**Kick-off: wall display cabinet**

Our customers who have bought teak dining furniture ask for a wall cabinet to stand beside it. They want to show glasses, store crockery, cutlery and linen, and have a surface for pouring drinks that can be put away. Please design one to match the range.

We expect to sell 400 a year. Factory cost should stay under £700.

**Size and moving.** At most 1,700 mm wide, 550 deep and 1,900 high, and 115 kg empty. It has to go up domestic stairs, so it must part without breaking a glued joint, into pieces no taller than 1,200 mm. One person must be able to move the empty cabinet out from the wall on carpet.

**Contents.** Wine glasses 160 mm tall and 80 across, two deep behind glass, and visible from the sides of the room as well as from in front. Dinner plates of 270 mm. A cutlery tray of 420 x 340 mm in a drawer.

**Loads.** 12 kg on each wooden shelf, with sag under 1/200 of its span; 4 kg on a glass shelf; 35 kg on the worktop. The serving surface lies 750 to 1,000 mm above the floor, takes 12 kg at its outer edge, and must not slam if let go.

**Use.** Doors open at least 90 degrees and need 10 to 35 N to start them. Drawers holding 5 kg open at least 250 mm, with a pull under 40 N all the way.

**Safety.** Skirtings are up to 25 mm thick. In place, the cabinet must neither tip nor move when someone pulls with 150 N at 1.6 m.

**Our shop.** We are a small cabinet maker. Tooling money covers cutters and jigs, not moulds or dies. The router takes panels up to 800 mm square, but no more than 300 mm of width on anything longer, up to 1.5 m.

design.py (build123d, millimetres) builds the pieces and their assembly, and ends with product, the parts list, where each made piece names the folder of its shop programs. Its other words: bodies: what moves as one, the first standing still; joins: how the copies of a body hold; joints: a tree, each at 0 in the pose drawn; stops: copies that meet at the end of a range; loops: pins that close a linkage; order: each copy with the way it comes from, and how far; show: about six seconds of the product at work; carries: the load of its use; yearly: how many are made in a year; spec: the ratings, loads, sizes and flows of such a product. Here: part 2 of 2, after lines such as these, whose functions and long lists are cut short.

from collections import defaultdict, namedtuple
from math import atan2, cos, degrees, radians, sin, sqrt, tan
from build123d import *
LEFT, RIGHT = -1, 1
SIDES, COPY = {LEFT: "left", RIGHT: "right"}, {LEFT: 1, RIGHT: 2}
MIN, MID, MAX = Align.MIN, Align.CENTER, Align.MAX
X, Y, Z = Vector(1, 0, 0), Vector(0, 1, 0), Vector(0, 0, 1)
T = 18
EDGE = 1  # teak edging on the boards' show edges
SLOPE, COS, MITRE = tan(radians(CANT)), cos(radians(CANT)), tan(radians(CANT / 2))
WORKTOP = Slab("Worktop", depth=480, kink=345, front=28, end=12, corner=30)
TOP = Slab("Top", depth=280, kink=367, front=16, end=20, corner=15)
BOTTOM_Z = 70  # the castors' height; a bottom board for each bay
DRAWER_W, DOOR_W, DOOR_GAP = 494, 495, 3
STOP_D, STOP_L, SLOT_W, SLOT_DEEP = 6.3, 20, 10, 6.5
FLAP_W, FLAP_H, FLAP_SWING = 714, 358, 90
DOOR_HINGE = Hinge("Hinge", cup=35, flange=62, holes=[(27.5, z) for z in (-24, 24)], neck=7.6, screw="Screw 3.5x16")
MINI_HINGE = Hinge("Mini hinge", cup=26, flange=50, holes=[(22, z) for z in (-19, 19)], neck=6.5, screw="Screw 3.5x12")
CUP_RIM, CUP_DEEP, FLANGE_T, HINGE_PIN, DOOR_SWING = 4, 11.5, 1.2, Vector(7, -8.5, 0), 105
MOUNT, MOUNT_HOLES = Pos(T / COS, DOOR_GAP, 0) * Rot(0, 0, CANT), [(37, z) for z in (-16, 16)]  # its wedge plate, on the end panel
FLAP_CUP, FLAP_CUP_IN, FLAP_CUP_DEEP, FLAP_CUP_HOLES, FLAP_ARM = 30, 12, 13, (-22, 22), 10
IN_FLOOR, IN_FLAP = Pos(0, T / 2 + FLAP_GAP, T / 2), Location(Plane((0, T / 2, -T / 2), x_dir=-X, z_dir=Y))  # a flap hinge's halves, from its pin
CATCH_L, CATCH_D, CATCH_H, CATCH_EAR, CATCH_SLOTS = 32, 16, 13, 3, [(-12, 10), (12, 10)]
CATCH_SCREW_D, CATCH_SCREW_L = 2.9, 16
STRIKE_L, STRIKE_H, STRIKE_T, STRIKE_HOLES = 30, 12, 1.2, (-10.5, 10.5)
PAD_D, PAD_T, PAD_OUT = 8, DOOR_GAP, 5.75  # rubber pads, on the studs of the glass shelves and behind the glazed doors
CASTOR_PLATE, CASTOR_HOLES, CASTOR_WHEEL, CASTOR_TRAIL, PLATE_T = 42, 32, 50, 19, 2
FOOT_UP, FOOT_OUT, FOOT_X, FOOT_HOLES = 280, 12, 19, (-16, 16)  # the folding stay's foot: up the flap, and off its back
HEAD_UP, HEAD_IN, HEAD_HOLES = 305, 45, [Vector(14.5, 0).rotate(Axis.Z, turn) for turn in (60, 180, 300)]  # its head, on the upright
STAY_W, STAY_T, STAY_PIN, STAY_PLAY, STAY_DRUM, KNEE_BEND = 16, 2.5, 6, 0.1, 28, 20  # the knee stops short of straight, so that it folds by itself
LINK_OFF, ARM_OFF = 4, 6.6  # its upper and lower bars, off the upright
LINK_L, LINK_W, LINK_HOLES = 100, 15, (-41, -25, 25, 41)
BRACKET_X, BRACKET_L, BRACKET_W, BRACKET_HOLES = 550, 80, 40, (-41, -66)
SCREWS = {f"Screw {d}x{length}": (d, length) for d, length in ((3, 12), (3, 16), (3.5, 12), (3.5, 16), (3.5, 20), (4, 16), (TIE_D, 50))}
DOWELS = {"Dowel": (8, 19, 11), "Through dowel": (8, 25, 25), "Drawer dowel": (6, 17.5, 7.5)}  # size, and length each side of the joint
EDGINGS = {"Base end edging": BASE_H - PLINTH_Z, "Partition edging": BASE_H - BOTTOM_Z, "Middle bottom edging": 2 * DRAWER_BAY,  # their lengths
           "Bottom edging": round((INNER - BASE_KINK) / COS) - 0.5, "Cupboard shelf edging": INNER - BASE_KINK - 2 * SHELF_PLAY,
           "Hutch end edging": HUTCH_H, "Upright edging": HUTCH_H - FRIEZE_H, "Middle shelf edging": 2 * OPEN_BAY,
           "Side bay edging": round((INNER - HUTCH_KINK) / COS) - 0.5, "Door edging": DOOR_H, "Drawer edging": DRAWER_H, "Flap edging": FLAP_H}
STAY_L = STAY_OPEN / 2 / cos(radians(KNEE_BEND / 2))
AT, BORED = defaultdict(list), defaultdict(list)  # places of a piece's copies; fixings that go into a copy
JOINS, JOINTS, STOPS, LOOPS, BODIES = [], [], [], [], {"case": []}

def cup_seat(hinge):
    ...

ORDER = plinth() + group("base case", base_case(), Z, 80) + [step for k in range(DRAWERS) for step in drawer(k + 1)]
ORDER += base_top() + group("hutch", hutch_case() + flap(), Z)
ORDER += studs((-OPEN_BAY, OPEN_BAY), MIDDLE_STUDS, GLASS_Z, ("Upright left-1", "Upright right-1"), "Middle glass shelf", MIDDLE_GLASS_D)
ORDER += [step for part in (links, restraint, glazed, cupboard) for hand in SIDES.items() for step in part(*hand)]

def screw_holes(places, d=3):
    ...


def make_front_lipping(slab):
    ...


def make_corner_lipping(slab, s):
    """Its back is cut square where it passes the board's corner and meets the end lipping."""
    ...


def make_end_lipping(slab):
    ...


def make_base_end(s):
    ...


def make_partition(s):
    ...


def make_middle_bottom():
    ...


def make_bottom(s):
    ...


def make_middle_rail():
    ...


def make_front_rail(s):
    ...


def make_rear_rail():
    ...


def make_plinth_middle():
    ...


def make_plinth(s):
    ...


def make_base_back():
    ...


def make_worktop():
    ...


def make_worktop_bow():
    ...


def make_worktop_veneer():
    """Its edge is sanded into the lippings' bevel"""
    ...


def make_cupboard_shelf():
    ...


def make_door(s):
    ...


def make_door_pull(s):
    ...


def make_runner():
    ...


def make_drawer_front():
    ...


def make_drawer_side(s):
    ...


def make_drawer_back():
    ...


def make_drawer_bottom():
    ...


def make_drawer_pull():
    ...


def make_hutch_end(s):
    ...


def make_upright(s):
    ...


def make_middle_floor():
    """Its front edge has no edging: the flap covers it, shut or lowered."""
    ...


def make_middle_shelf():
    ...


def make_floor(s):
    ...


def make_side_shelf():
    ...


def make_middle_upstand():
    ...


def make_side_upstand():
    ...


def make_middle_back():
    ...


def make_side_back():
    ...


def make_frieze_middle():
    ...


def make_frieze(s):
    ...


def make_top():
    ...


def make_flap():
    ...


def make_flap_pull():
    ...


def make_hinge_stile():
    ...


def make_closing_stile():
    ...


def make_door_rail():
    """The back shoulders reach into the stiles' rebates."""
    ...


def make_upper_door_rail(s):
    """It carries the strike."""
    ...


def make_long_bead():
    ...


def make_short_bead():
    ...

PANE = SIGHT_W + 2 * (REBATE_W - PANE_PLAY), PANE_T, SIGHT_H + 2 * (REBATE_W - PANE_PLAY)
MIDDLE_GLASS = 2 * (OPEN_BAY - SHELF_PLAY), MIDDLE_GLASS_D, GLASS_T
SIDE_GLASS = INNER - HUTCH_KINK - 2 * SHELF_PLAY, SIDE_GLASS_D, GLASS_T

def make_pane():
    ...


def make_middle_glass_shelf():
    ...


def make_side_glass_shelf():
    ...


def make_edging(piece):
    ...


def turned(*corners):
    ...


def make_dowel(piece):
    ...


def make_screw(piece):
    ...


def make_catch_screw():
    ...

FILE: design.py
def make_stop_screw():
    r = STOP_D / 2
    return turned((3, 2.5), (4.5, 1.5), (4.5, 0), (r, 0), (r, 0.8 - STOP_L), (2.4, -STOP_L))


def make_nail():
    return turned((1.6, 0.6), (1.6, 0), (0.7, 0), (0.7, -17.2), (0.1, -19.4))

def make_bead_pin():
    return turned((0.9, 0), (0.9, -0.6), (0.6, -1.3), (0.6, -18), (0.1, -20))


def make_shelf_stud():
    with BuildPart() as stud:
        add(turned((6, 1.5), (6, 0), (2.6, 0), (2.6, -8)))  # drawn plain over the ribs that grip its 5 mm hole
        Cylinder(5, 10, align=(MID, MID, MIN))
        with Locations((0, 0, 1.5)):  # the flat under the shelf
            Box(12, 6, 10, align=(MID, MIN, MIN), mode=Mode.SUBTRACT)
    return stud.part


def make_pad():
    return turned((PAD_D / 2 - 0.5, PAD_T), (PAD_D / 2, 0))


def make_knob():
    return turned((8, 22), (11, 19), (11, 15), (5, 6), (6.5, 0), (3.975, 0), (3.975, -12))


def make_hinge_plate():
    """Its wedge takes up the cant."""
    side = T / COS
    with BuildPart() as plate:
        with BuildSketch(Plane(MOUNT * Location(Plane.YZ))):
            with Locations((MOUNT_HOLES[0][0], 0)):
                SlotOverall(46, 14, rotation=90)
        extrude(amount=PLATE_T)
        screw_holes([MOUNT * Location((PLATE_T, y, z), (0, 90, 0)) for y, z in MOUNT_HOLES], 3.5)
        with BuildSketch():
            Polygon((side + 5, 20), (side + 5, 60), *[(side - (y - DOOR_GAP) * SLOPE, y) for y in (60, 20)], align=None)
        extrude(amount=5, both=True)
    return plate.part


def make_hinge_arm(hinge):
    """It slides on to its plate, where its screws clamp and adjust it; its links and spring are drawn as one pin"""
    side, (u, v, _) = T / COS, HINGE_PIN
    with BuildPart() as arm:
        with Locations((side + 1, 16, 0)):
            Box(10, 46, 13, align=(MIN, MIN, MID))
            with Locations((0, 4, 0)):
                Box(4, 46, 10, align=(MIN, MIN, MID), mode=Mode.SUBTRACT)
        with Locations([Location((side + 11, y, 0), (0, 90, 0)) for y in (23, 48)]):  # adjusting screws
            Cylinder(3.2, 2)
        with BuildSketch():  # neck
            Polygon((u, v - 2.1), (23.5, v - 2.1), (23.5, 5), (side + 11, 16), (side + 3, 16), (18.5, 3), (18.5, v - 0.6), (u, v - 0.6), align=None)
            with Locations((u, v)):
                Circle(1.5)
                Circle(1.03, mode=Mode.SUBTRACT)
        extrude(amount=hinge.neck / 2, both=True)
    return arm.part


def make_hinge_cup(hinge):
    seat, r = cup_seat(hinge), hinge.cup / 2
    with BuildPart() as hollow:
        with Locations(seat):
            Cylinder(r - 0.6, 2 * CUP_DEEP - 1)
        with Locations(HINGE_PIN):  # the pin, between two shoulders
            Cylinder(1.6, hinge.cup, mode=Mode.SUBTRACT)
            Cylinder(1.6, hinge.neck + 0.1)
            Cylinder(1, hinge.cup, mode=Mode.SUBTRACT)
    with BuildPart() as cup:
        with BuildSketch(Plane.XZ):  # flange
            with Locations((CUP_RIM + r, 0)):
                Circle(r + 1.2)
            with Locations((hinge.holes[0][0], 0)):
                SlotOverall(hinge.flange, 13, rotation=90)
        extrude(amount=-FLANGE_T)
        screw_holes([Location((x, FLANGE_T, z), (-90, 0, 0)) for x, z in hinge.holes], 3.5)
        with Locations(seat):
            Cylinder(r - 0.1, CUP_DEEP, align=(MID, MID, MAX))
        add(hollow.part, mode=Mode.SUBTRACT)
    return cup.part


def flap_hinge_half():
    """A cup that breaks through its board's edge, under a flange."""
    with BuildPart() as half:
        with BuildSketch():
            with Locations((0, FLAP_CUP_IN)):
                Circle(FLAP_CUP / 2 + 1)
                SlotCenterToCenter(2 * FLAP_CUP_HOLES[1], 13)
            Rectangle(FLAP_CUP, 9, align=(MID, MID), mode=Mode.SUBTRACT)
        extrude(amount=FLANGE_T)
        screw_holes([(x, FLAP_CUP_IN, FLANGE_T) for x in FLAP_CUP_HOLES], 3.5)
        with Locations((0, FLAP_CUP_IN, 0)):
            Cylinder(FLAP_CUP / 2 - 0.1, FLAP_CUP_DEEP, align=(MID, MID, MAX))
        split(bisect_by=Plane.XZ, keep=Keep.BOTTOM)
    return half.part


def make_flap_hinge_arm():
    with BuildPart() as arm:
        add(IN_FLOOR * flap_hinge_half())
        with BuildSketch(Plane.YZ):
            SlotCenterPoint((T / 2, 0), (0, 0), 5.4)
            Circle(1.53, mode=Mode.SUBTRACT)
        extrude(amount=FLAP_ARM / 2, both=True)
    return arm.part


def make_flap_hinge_cup():
    with BuildPart() as cup:
        add(IN_FLAP * flap_hinge_half())
        with Locations((0, -3, 3)):  # room for the arm, shut and lowered
            Box(FLAP_ARM + 0.2, T, T, align=(MID, MIN, MAX), mode=Mode.SUBTRACT)
        Cylinder(1.5, FLAP_ARM + 2, rotation=(0, 90, 0))
    return cup.part

def make_catch():
    with BuildPart() as catch:
        with Locations((0, 0.8, 0)):
            Box(CATCH_L, CATCH_D - 0.8, CATCH_EAR, align=(MID, MIN, MIN))
            Box(15, CATCH_D - 0.8, CATCH_H, align=(MID, MIN, MIN))
        with BuildSketch():  # it is slid up to the strike before its screws are tightened
            with Locations(CATCH_SLOTS):
                SlotOverall(6, 3.5, rotation=90)
        extrude(amount=CATCH_EAR, mode=Mode.SUBTRACT)
        with Locations((0, 0, CATCH_H / 2)):  # the magnet's poles
            Box(11, 1, 9, align=(MID, MIN, MID))
    return catch.part


def make_strike():
    with BuildPart() as strike:
        with Locations((0, 0, CATCH_H / 2)):
            Box(STRIKE_L, STRIKE_T, STRIKE_H, align=(MID, MAX, MID))
        screw_holes([Location((x, 0, CATCH_H / 2), (-90, 0, 0)) for x in STRIKE_HOLES])
    return strike.part


def make_stay_foot():
    ear, r = ARM_OFF + STAY_T + STAY_PLAY, STAY_PIN / 2
    with BuildPart() as foot:
        with Locations((0, -FOOT_OUT, ear)):
            Box(44, PLATE_T, 26, align=(MID, MIN, MIN))
            screw_holes([Location((x, PLATE_T, FOOT_X - ear), (-90, 0, 0)) for x in FOOT_HOLES], 4)
            Box(STAY_W, FOOT_OUT + STAY_W / 2, PLATE_T, align=(MID, MIN, MIN))
        add(turned((r, ear), (r, ARM_OFF - STAY_PLAY), (r + 2, ARM_OFF - STAY_PLAY), (r + 2, ARM_OFF - 1.5)))  # rivet
    return foot.part


def stay_bar(off, length):
    """From its rivet to the knee, or on past it."""
    with BuildPart() as bar:
        with BuildSketch(Plane.XY.offset(off)):
            SlotCenterPoint((length / 2, 0), (0, 0), STAY_W)
            Circle(STAY_PIN / 2 + 0.05, mode=Mode.SUBTRACT)
            with Locations((STAY_L, 0)):
                Circle(STAY_DRUM / 2)
        extrude(amount=STAY_T)
    return bar.part


def make_stay_arm():
    with BuildPart() as arm:
        add(stay_bar(ARM_OFF, STAY_L))
        with Locations((STAY_L, 0, ARM_OFF)):
            Hole(STAY_PIN / 2 + 0.05)
    return arm.part

def make_stay_link():
    """The cap on its knee holds the brake's discs and spring, which a hexagon key sets; the arm stops on the pin in its tail."""
    cap, r = ARM_OFF + STAY_T + STAY_PLAY, STAY_PIN / 2
    tail = STAY_L + (STAY_W / 2 + r) / sin(radians(KNEE_BEND))
    with BuildPart() as link:
        add(stay_bar(LINK_OFF, tail))
        with Locations((STAY_L, 0, 0)):
            add(turned((STAY_DRUM / 2, cap + 6), (STAY_DRUM / 2, cap), (r, cap), (r, LINK_OFF)))
        with BuildSketch(Plane.XY.offset(cap + 6)):
            with Locations((STAY_L, 0)):
                RegularPolygon(2, 6, major_radius=False)
        extrude(amount=-3, mode=Mode.SUBTRACT)
        with Locations((tail, 0, LINK_OFF)):
            Cylinder(r, cap - LINK_OFF, align=(MID, MID, MIN))
    return link.part


def make_stay_head():
    under, over, r = LINK_OFF - STAY_PLAY, LINK_OFF + STAY_T + STAY_PLAY, STAY_PIN / 2
    with BuildPart() as head:
        add(turned((r + 2, over + 1.5), (r + 2, over), (r, over), (r, under), (STAY_W / 2, under), (STAY_W / 2, PLATE_T), (20, PLATE_T), (20, 0)))
        screw_holes([at + PLATE_T * Z for at in HEAD_HOLES], 3.5)
    return head.part


def make_castor_plate():
    with BuildPart() as plate:
        Box(CASTOR_PLATE, CASTOR_PLATE, PLATE_T, align=(MID, MID, MAX))
        screw_holes([p * Pos(0, 0, -PLATE_T) * Rot(180, 0, 0) for p in GridLocations(CASTOR_HOLES, CASTOR_HOLES, 2, 2)], 4)
        add(turned((15, 0), (15, -9), (4, -9), (4, -30)))  # ball race and swivel pin
    return plate.part


def make_castor_wheel():
    with BuildPart() as castor:
        with Locations(Location((CASTOR_TRAIL, 0, CASTOR_WHEEL / 2 - BOTTOM_Z), (90, 0, 0))):
            Cylinder(CASTOR_WHEEL / 2 - 3, 16)
            with Locations((0, 0, -16), (0, 0, 16)):
                Cylinder(CASTOR_WHEEL / 2, 16)
        with Locations((0, 0, -9)):
            Cylinder(9, 28, align=(MID, MID, MAX))
            Hole(4.05, 21.5)
    return castor.part


def make_link_plate():
    with BuildPart() as plate:
        Box(LINK_W, PLATE_T, LINK_L, align=(MID, MIN, MID))
        screw_holes([Location((0, PLATE_T, z), (-90, 0, 0)) for z in LINK_HOLES])
    return plate.part


def make_wall_bracket():
    """Drawn with the unit tight to the wall; its long leg also reaches over a skirting 25 thick."""
    with BuildPart() as bracket:
        with Locations((0, 2 * PLATE_T, PLATE_T)):
            Box(BRACKET_W, BRACKET_L, PLATE_T, align=(MID, MAX, MAX))
            Box(BRACKET_W, PLATE_T, BRACKET_W, align=(MID, MAX, MAX))
        screw_holes([(0, y, PLATE_T) for y in BRACKET_HOLES], 4)
        screw_holes([Location((s * 10, PLATE_T, -28), (90, 0, 0)) for s in SIDES], 4.5)  # for screws and plugs that suit the wall
    return bracket.part


def copies(piece, shape):
    return [place * shape for place in AT[piece]]


if __name__ == "__main__":
    assembly = Compound(children=[
        AT["Plinth middle"][0] * make_plinth_middle(),  # Plinth middle-1
        AT["Plinth left"][0] * make_plinth(LEFT),  # Plinth left-1
        AT["Plinth right"][0] * make_plinth(RIGHT),  # Plinth right-1
        AT["Partition left"][0] * make_partition(LEFT),  # Partition left-1
        AT["Middle bottom"][0] * make_middle_bottom(),  # Middle bottom-1
        *copies("Middle rail", make_middle_rail()),  # Middle rail
        AT["Partition right"][0] * make_partition(RIGHT),  # Partition right-1
        *copies("Runner", make_runner()),  # Runner
        AT["Bottom left"][0] * make_bottom(LEFT),  # Bottom left-1
        AT["Front rail left"][0] * make_front_rail(LEFT),  # Front rail left-1
        *copies("Rear rail", make_rear_rail()),  # Rear rail
        AT["Bottom right"][0] * make_bottom(RIGHT),  # Bottom right-1
        AT["Front rail right"][0] * make_front_rail(RIGHT),  # Front rail right-1
        AT["Base back"][0] * make_base_back(),  # Base back-1
        AT["Base end left"][0] * make_base_end(LEFT),  # Base end left-1
        AT["Base end right"][0] * make_base_end(RIGHT),  # Base end right-1
        AT["Worktop"][0] * make_worktop(),  # Worktop-1
        AT["Worktop bow"][0] * make_worktop_bow(),  # Worktop bow-1
        AT["Worktop veneer"][0] * make_worktop_veneer(),  # Worktop veneer-1
        AT["Worktop front lipping"][0] * make_front_lipping(WORKTOP),  # Worktop front lipping-1
        AT["Worktop corner lipping left"][0] * make_corner_lipping(WORKTOP, LEFT),  # Worktop corner lipping left-1
        AT["Worktop corner lipping right"][0] * make_corner_lipping(WORKTOP, RIGHT),  # Worktop corner lipping right-1
        *copies("Worktop end lipping", make_end_lipping(WORKTOP)),  # Worktop end lipping
        AT["Upright left"][0] * make_upright(LEFT),  # Upright left-1
        AT["Middle floor"][0] * make_middle_floor(),  # Middle floor-1
        AT["Middle shelf"][0] * make_middle_shelf(),  # Middle shelf-1
        AT["Upright right"][0] * make_upright(RIGHT),  # Upright right-1
        AT["Middle upstand"][0] * make_middle_upstand(),  # Middle upstand-1
        AT["Frieze middle"][0] * make_frieze_middle(),  # Frieze middle-1
        AT["Floor left"][0] * make_floor(LEFT),  # Floor left-1
        *copies("Side shelf", make_side_shelf()),  # Side shelf
        *copies("Side upstand", make_side_upstand()),  # Side upstand
        *copies("Side back", make_side_back()),  # Side back
        AT["Hutch end left"][0] * make_hutch_end(LEFT),  # Hutch end left-1
        AT["Frieze left"][0] * make_frieze(LEFT),  # Frieze left-1
        AT["Floor right"][0] * make_floor(RIGHT),  # Floor right-1
        AT["Hutch end right"][0] * make_hutch_end(RIGHT),  # Hutch end right-1
        AT["Frieze right"][0] * make_frieze(RIGHT),  # Frieze right-1
        AT["Top"][0] * make_top(),  # Top-1
        AT["Top front lipping"][0] * make_front_lipping(TOP),  # Top front lipping-1
        AT["Top corner lipping left"][0] * make_corner_lipping(TOP, LEFT),  # Top corner lipping left-1
        AT["Top corner lipping right"][0] * make_corner_lipping(TOP, RIGHT),  # Top corner lipping right-1
        *copies("Top end lipping", make_end_lipping(TOP)),  # Top end lipping
        AT["Flap"][0] * make_flap(),  # Flap-1
        AT["Flap pull"][0] * make_flap_pull(),  # Flap pull-1
        AT["Middle back"][0] * make_middle_back(),  # Middle back-1
        *copies("Hinge stile", make_hinge_stile()),  # Hinge stile
        *copies("Door rail", make_door_rail()),  # Door rail
        AT["Upper door rail left"][0] * make_upper_door_rail(LEFT),  # Upper door rail left-1
        AT["Upper door rail right"][0] * make_upper_door_rail(RIGHT),  # Upper door rail right-1
        *copies("Closing stile", make_closing_stile()),  # Closing stile
        *copies("Long bead", make_long_bead()),  # Long bead
        *copies("Short bead", make_short_bead()),  # Short bead
        *copies("Cupboard shelf", make_cupboard_shelf()),  # Cupboard shelf
        AT["Door left"][0] * make_door(LEFT),  # Door left-1
        AT["Door pull left"][0] * make_door_pull(LEFT),  # Door pull left-1
        AT["Door right"][0] * make_door(RIGHT),  # Door right-1
        AT["Door pull right"][0] * make_door_pull(RIGHT),  # Door pull right-1
        *copies("Drawer back", make_drawer_back()),  # Drawer back
        *copies("Drawer bottom", make_drawer_bottom()),  # Drawer bottom
        *copies("Drawer side left", make_drawer_side(LEFT)),  # Drawer side left
        *copies("Drawer side right", make_drawer_side(RIGHT)),  # Drawer side right
        *copies("Drawer front", make_drawer_front()),  # Drawer front
        *copies("Drawer pull", make_drawer_pull()),  # Drawer pull
        *copies("Base end edging", make_edging("Base end edging")),  # Base end edging
        *copies("Partition edging", make_edging("Partition edging")),  # Partition edging
        *copies("Middle bottom edging", make_edging("Middle bottom edging")),  # Middle bottom edging
        *copies("Bottom edging", make_edging("Bottom edging")),  # Bottom edging
        *copies("Cupboard shelf edging", make_edging("Cupboard shelf edging")),  # Cupboard shelf edging
        *copies("Hutch end edging", make_edging("Hutch end edging")),  # Hutch end edging
        *copies("Upright edging", make_edging("Upright edging")),  # Upright edging
        *copies("Middle shelf edging", make_edging("Middle shelf edging")),  # Middle shelf edging
        *copies("Side bay edging", make_edging("Side bay edging")),  # Side bay edging
        *copies("Door edging", make_edging("Door edging")),  # Door edging
        *copies("Drawer edging", make_edging("Drawer edging")),  # Drawer edging
        *copies("Flap edging", make_edging("Flap edging")),  # Flap edging
        *copies("Pane", make_pane()),  # Pane
        AT["Middle glass shelf"][0] * make_middle_glass_shelf(),  # Middle glass shelf-1
        *copies("Side glass shelf", make_side_glass_shelf()),  # Side glass shelf
        *copies("Dowel", make_dowel("Dowel")),  # Dowel
        *copies("Through dowel", make_dowel("Through dowel")),  # Through dowel
        *copies("Drawer dowel", make_dowel("Drawer dowel")),  # Drawer dowel
        *copies("Nail", make_nail()),  # Nail
        *copies("Bead pin", make_bead_pin()),  # Bead pin
        *copies("Shelf stud", make_shelf_stud()),  # Shelf stud
        *copies("Pad", make_pad()),  # Pad
        *copies("Knob", make_knob()),  # Knob
        *copies("Hinge plate", make_hinge_plate()),  # Hinge plate
        *copies("Hinge arm", make_hinge_arm(DOOR_HINGE)),  # Hinge arm
        *copies("Hinge cup", make_hinge_cup(DOOR_HINGE)),  # Hinge cup
        *copies("Mini hinge plate", make_hinge_plate()),  # Mini hinge plate
        *copies("Mini hinge arm", make_hinge_arm(MINI_HINGE)),  # Mini hinge arm
        *copies("Mini hinge cup", make_hinge_cup(MINI_HINGE)),  # Mini hinge cup
        *copies("Flap hinge arm", make_flap_hinge_arm()),  # Flap hinge arm
        *copies("Flap hinge cup", make_flap_hinge_cup()),  # Flap hinge cup
        *copies("Catch", make_catch()),  # Catch
        *copies("Catch screw", make_catch_screw()),  # Catch screw
        *copies("Strike", make_strike()),  # Strike
        *copies("Stay foot", make_stay_foot()),  # Stay foot
        *copies("Stay arm", make_stay_arm()),  # Stay arm
        *copies("Stay link", make_stay_link()),  # Stay link
        *copies("Stay head", make_stay_head()),  # Stay head
        *copies("Castor plate", make_castor_plate()),  # Castor plate
        *copies("Castor wheel", make_castor_wheel()),  # Castor wheel
        *copies("Link plate", make_link_plate()),  # Link plate
        *copies("Wall bracket", make_wall_bracket()),  # Wall bracket
        *copies("Stop screw", make_stop_screw()),  # Stop screw
        *copies("Screw 3x12", make_screw("Screw 3x12")),  # Screw 3x12
        *copies("Screw 3x16", make_screw("Screw 3x16")),  # Screw 3x16
        *copies("Screw 3.5x12", make_screw("Screw 3.5x12")),  # Screw 3.5x12
        *copies("Screw 3.5x16", make_screw("Screw 3.5x16")),  # Screw 3.5x16
        *copies("Screw 3.5x20", make_screw("Screw 3.5x20")),  # Screw 3.5x20
        *copies("Screw 4x16", make_screw("Screw 4x16")),  # Screw 4x16
        *copies("Screw 5x50", make_screw("Screw 5x50")),  # Screw 5x50
    ])

MADE = {  # material and finish: pieces
    ("plywood", "teak"): ["Base end", "Partition", "Middle bottom", "Bottom", "Worktop", "Cupboard shelf", "Door", "Drawer front", "Hutch end",
                          "Upright", "Middle floor", "Middle shelf", "Floor", "Side shelf", "Top", "Flap", "Worktop bow", "Worktop veneer"],
    ("plywood", "mahogany"): ["Base back", "Middle back", "Side back"],
    ("plywood", "beech"): ["Drawer side", "Drawer back", "Drawer bottom"],
    ("beech", "beech"): ["Runner", "Rear rail"],
    ("teak", "teak"): ["Plinth middle", "Plinth", "Middle rail", "Front rail", "Door pull", "Drawer pull", "Flap pull", "Middle upstand", "Side upstand",
                       "Frieze middle", "Frieze", "Hinge stile", "Closing stile", "Door rail", "Upper door rail", "Long bead", "Short bead",
                       *[f"{slab.name} {where} lipping" for slab in (WORKTOP, TOP) for where in ("front", "corner", "end")]]}
HINGES = {"Hinge": "concealed hinge, 35 cup, on a 7.5 deg wedge plate, unsprung, stops at 105 deg, 6 kg a pair",
          "Mini hinge": "concealed hinge, 26 cup, on a 7.5 deg wedge plate, self-closing 0.5 N m, stops at 105 deg, 3 kg a pair",
          "Flap hinge": "drop-flap hinge, 30 cups, flush when lowered, 250 N each"}
CATCH = "magnet catch 32 x 16 with strike plate, 2 kg"
CASTOR = "furniture castor, twin 50 wheels, plate 42 x 42, 50 kg"
STAY = "folding flap stay 430 with adjustable knee brake, set to 1.3 N m, brassed steel, 400 N pull each"
BOUGHT = {  # name as sold, material, finish
    "Pane": ("toughened glass {} x {} x {}".format(*sorted(PANE, reverse=True)), "glass", "clear"),
    "Middle glass shelf": ("toughened glass {} x {} x {}, polished edges".format(*MIDDLE_GLASS), "glass", "clear"),
    "Side glass shelf": ("toughened glass {} x {} x {}, polished edges".format(*SIDE_GLASS), "glass", "clear"),
    **{name: (f"beech dowel {d} x {below + above:g}", "beech", "beech") for name, (d, below, above) in DOWELS.items()},
    "Nail": ("nail 1.4 x 20, flat head 3.2, steel", "mild steel wire", "bright steel"),
    "Bead pin": ("nail 1.2 x 20, lost head 1.8, steel", "mild steel wire", "bright steel"),
    "Shelf stud": ("push-in shelf stud, ribbed 5 mm peg, nylon, 10 kg", "PA6", "#2b1c14 plastic"),
    "Pad": (f"self-adhesive rubber bumper {PAD_D} x {PAD_T}", "rubber", "black rubber"),
    "Knob": ("turned teak knob 22 x 22, with 8 x 12 spigot", "teak", "teak"),
    **{name: (f"glued teak edging {T} x {EDGE}, {length:g} off the roll", "teak", "teak") for name, length in EDGINGS.items()},
    **{f"{name} {part}": (sold, "mild steel", "nickel-plated steel") for name, sold in HINGES.items() for part in ("plate", "arm", "cup") if f"{name} {part}" in AT},
    "Catch": (CATCH, "ABS", "brown plastic"), "Strike": (CATCH, "mild steel", "zinc steel"),
    **{f"Stay {part}": (STAY, "mild steel", "brass") for part in ("foot", "arm", "link", "head")},
    "Castor plate": (CASTOR, "zinc steel", "zinc steel"), "Castor wheel": (CASTOR, "PA6", "black plastic"),
    "Link plate": ("mending plate 100 x 15 x 2, four holes", "zinc steel", "zinc steel"),
    "Wall bracket": ("anti-tip angle bracket 80 x 40 x 40 x 2, four holes", "zinc steel", "zinc steel")}

product = {
    "name": "Teak wall display cabinet",
    "yearly": 400,
    "pieces": {
        **{name: {"folder": name.lower().replace(" ", "_"), "material": material, "finish": finish}
           for (material, finish), kinds in MADE.items() for kind in kinds for name in (kind, f"{kind} left", f"{kind} right") if name in AT},
        **{name: {"bought": sold, "material": material, "finish": finish} for name, (sold, material, finish) in BOUGHT.items()},
        **{name: {"bought": f"WOOD {d}x{length}"} for name, (d, length) in SCREWS.items()},
        "Catch screw": {"bought": f"TAPPING {CATCH_SCREW_D}x{CATCH_SCREW_L}"},
        "Stop screw": {"bought": f"Euro screw {STOP_D} x {STOP_L}, pan head, blunt tip, for a 5 mm hole", "material": "zinc steel", "finish": "zinc steel",
                       "threads": [{"male": True, "d": STOP_D, "pitch": -1.8, "from": [0, 0, 0], "to": [0, 0, -STOP_L]}]}},
    "bodies": BODIES, "joins": JOINS, "joints": JOINTS, "stops": STOPS, "loops": LOOPS, "order": ORDER,
    "carries": [{"on": [copy], "newtons": newtons} for copy, newtons in (
        ("Worktop-1", 400), ("Middle shelf-1", 150), ("Side shelf-1", 150), ("Cupboard shelf-1", 150), ("Middle glass shelf-1", 50), ("Drawer bottom-3", 50))],
    "spec": {"size": [1520, 480, 1720], "grams": 102000, "loads": [{"joint": "flap", "newtons": 150}]},
    "show": [{"move": {"flap": FLAP_SWING}, "seconds": 1.5},
             {"move": {"left glazed door": 100, "right glazed door": 100}, "seconds": 1},
             {"move": {"left door": 100, "right door": 100, "drawer 1": 250, "drawer 2": 180, "drawer 3": 90}, "seconds": 1.5},
             {"move": {j["name"]: 0 for j in JOINTS if "range" in j}, "seconds": 2}],
}
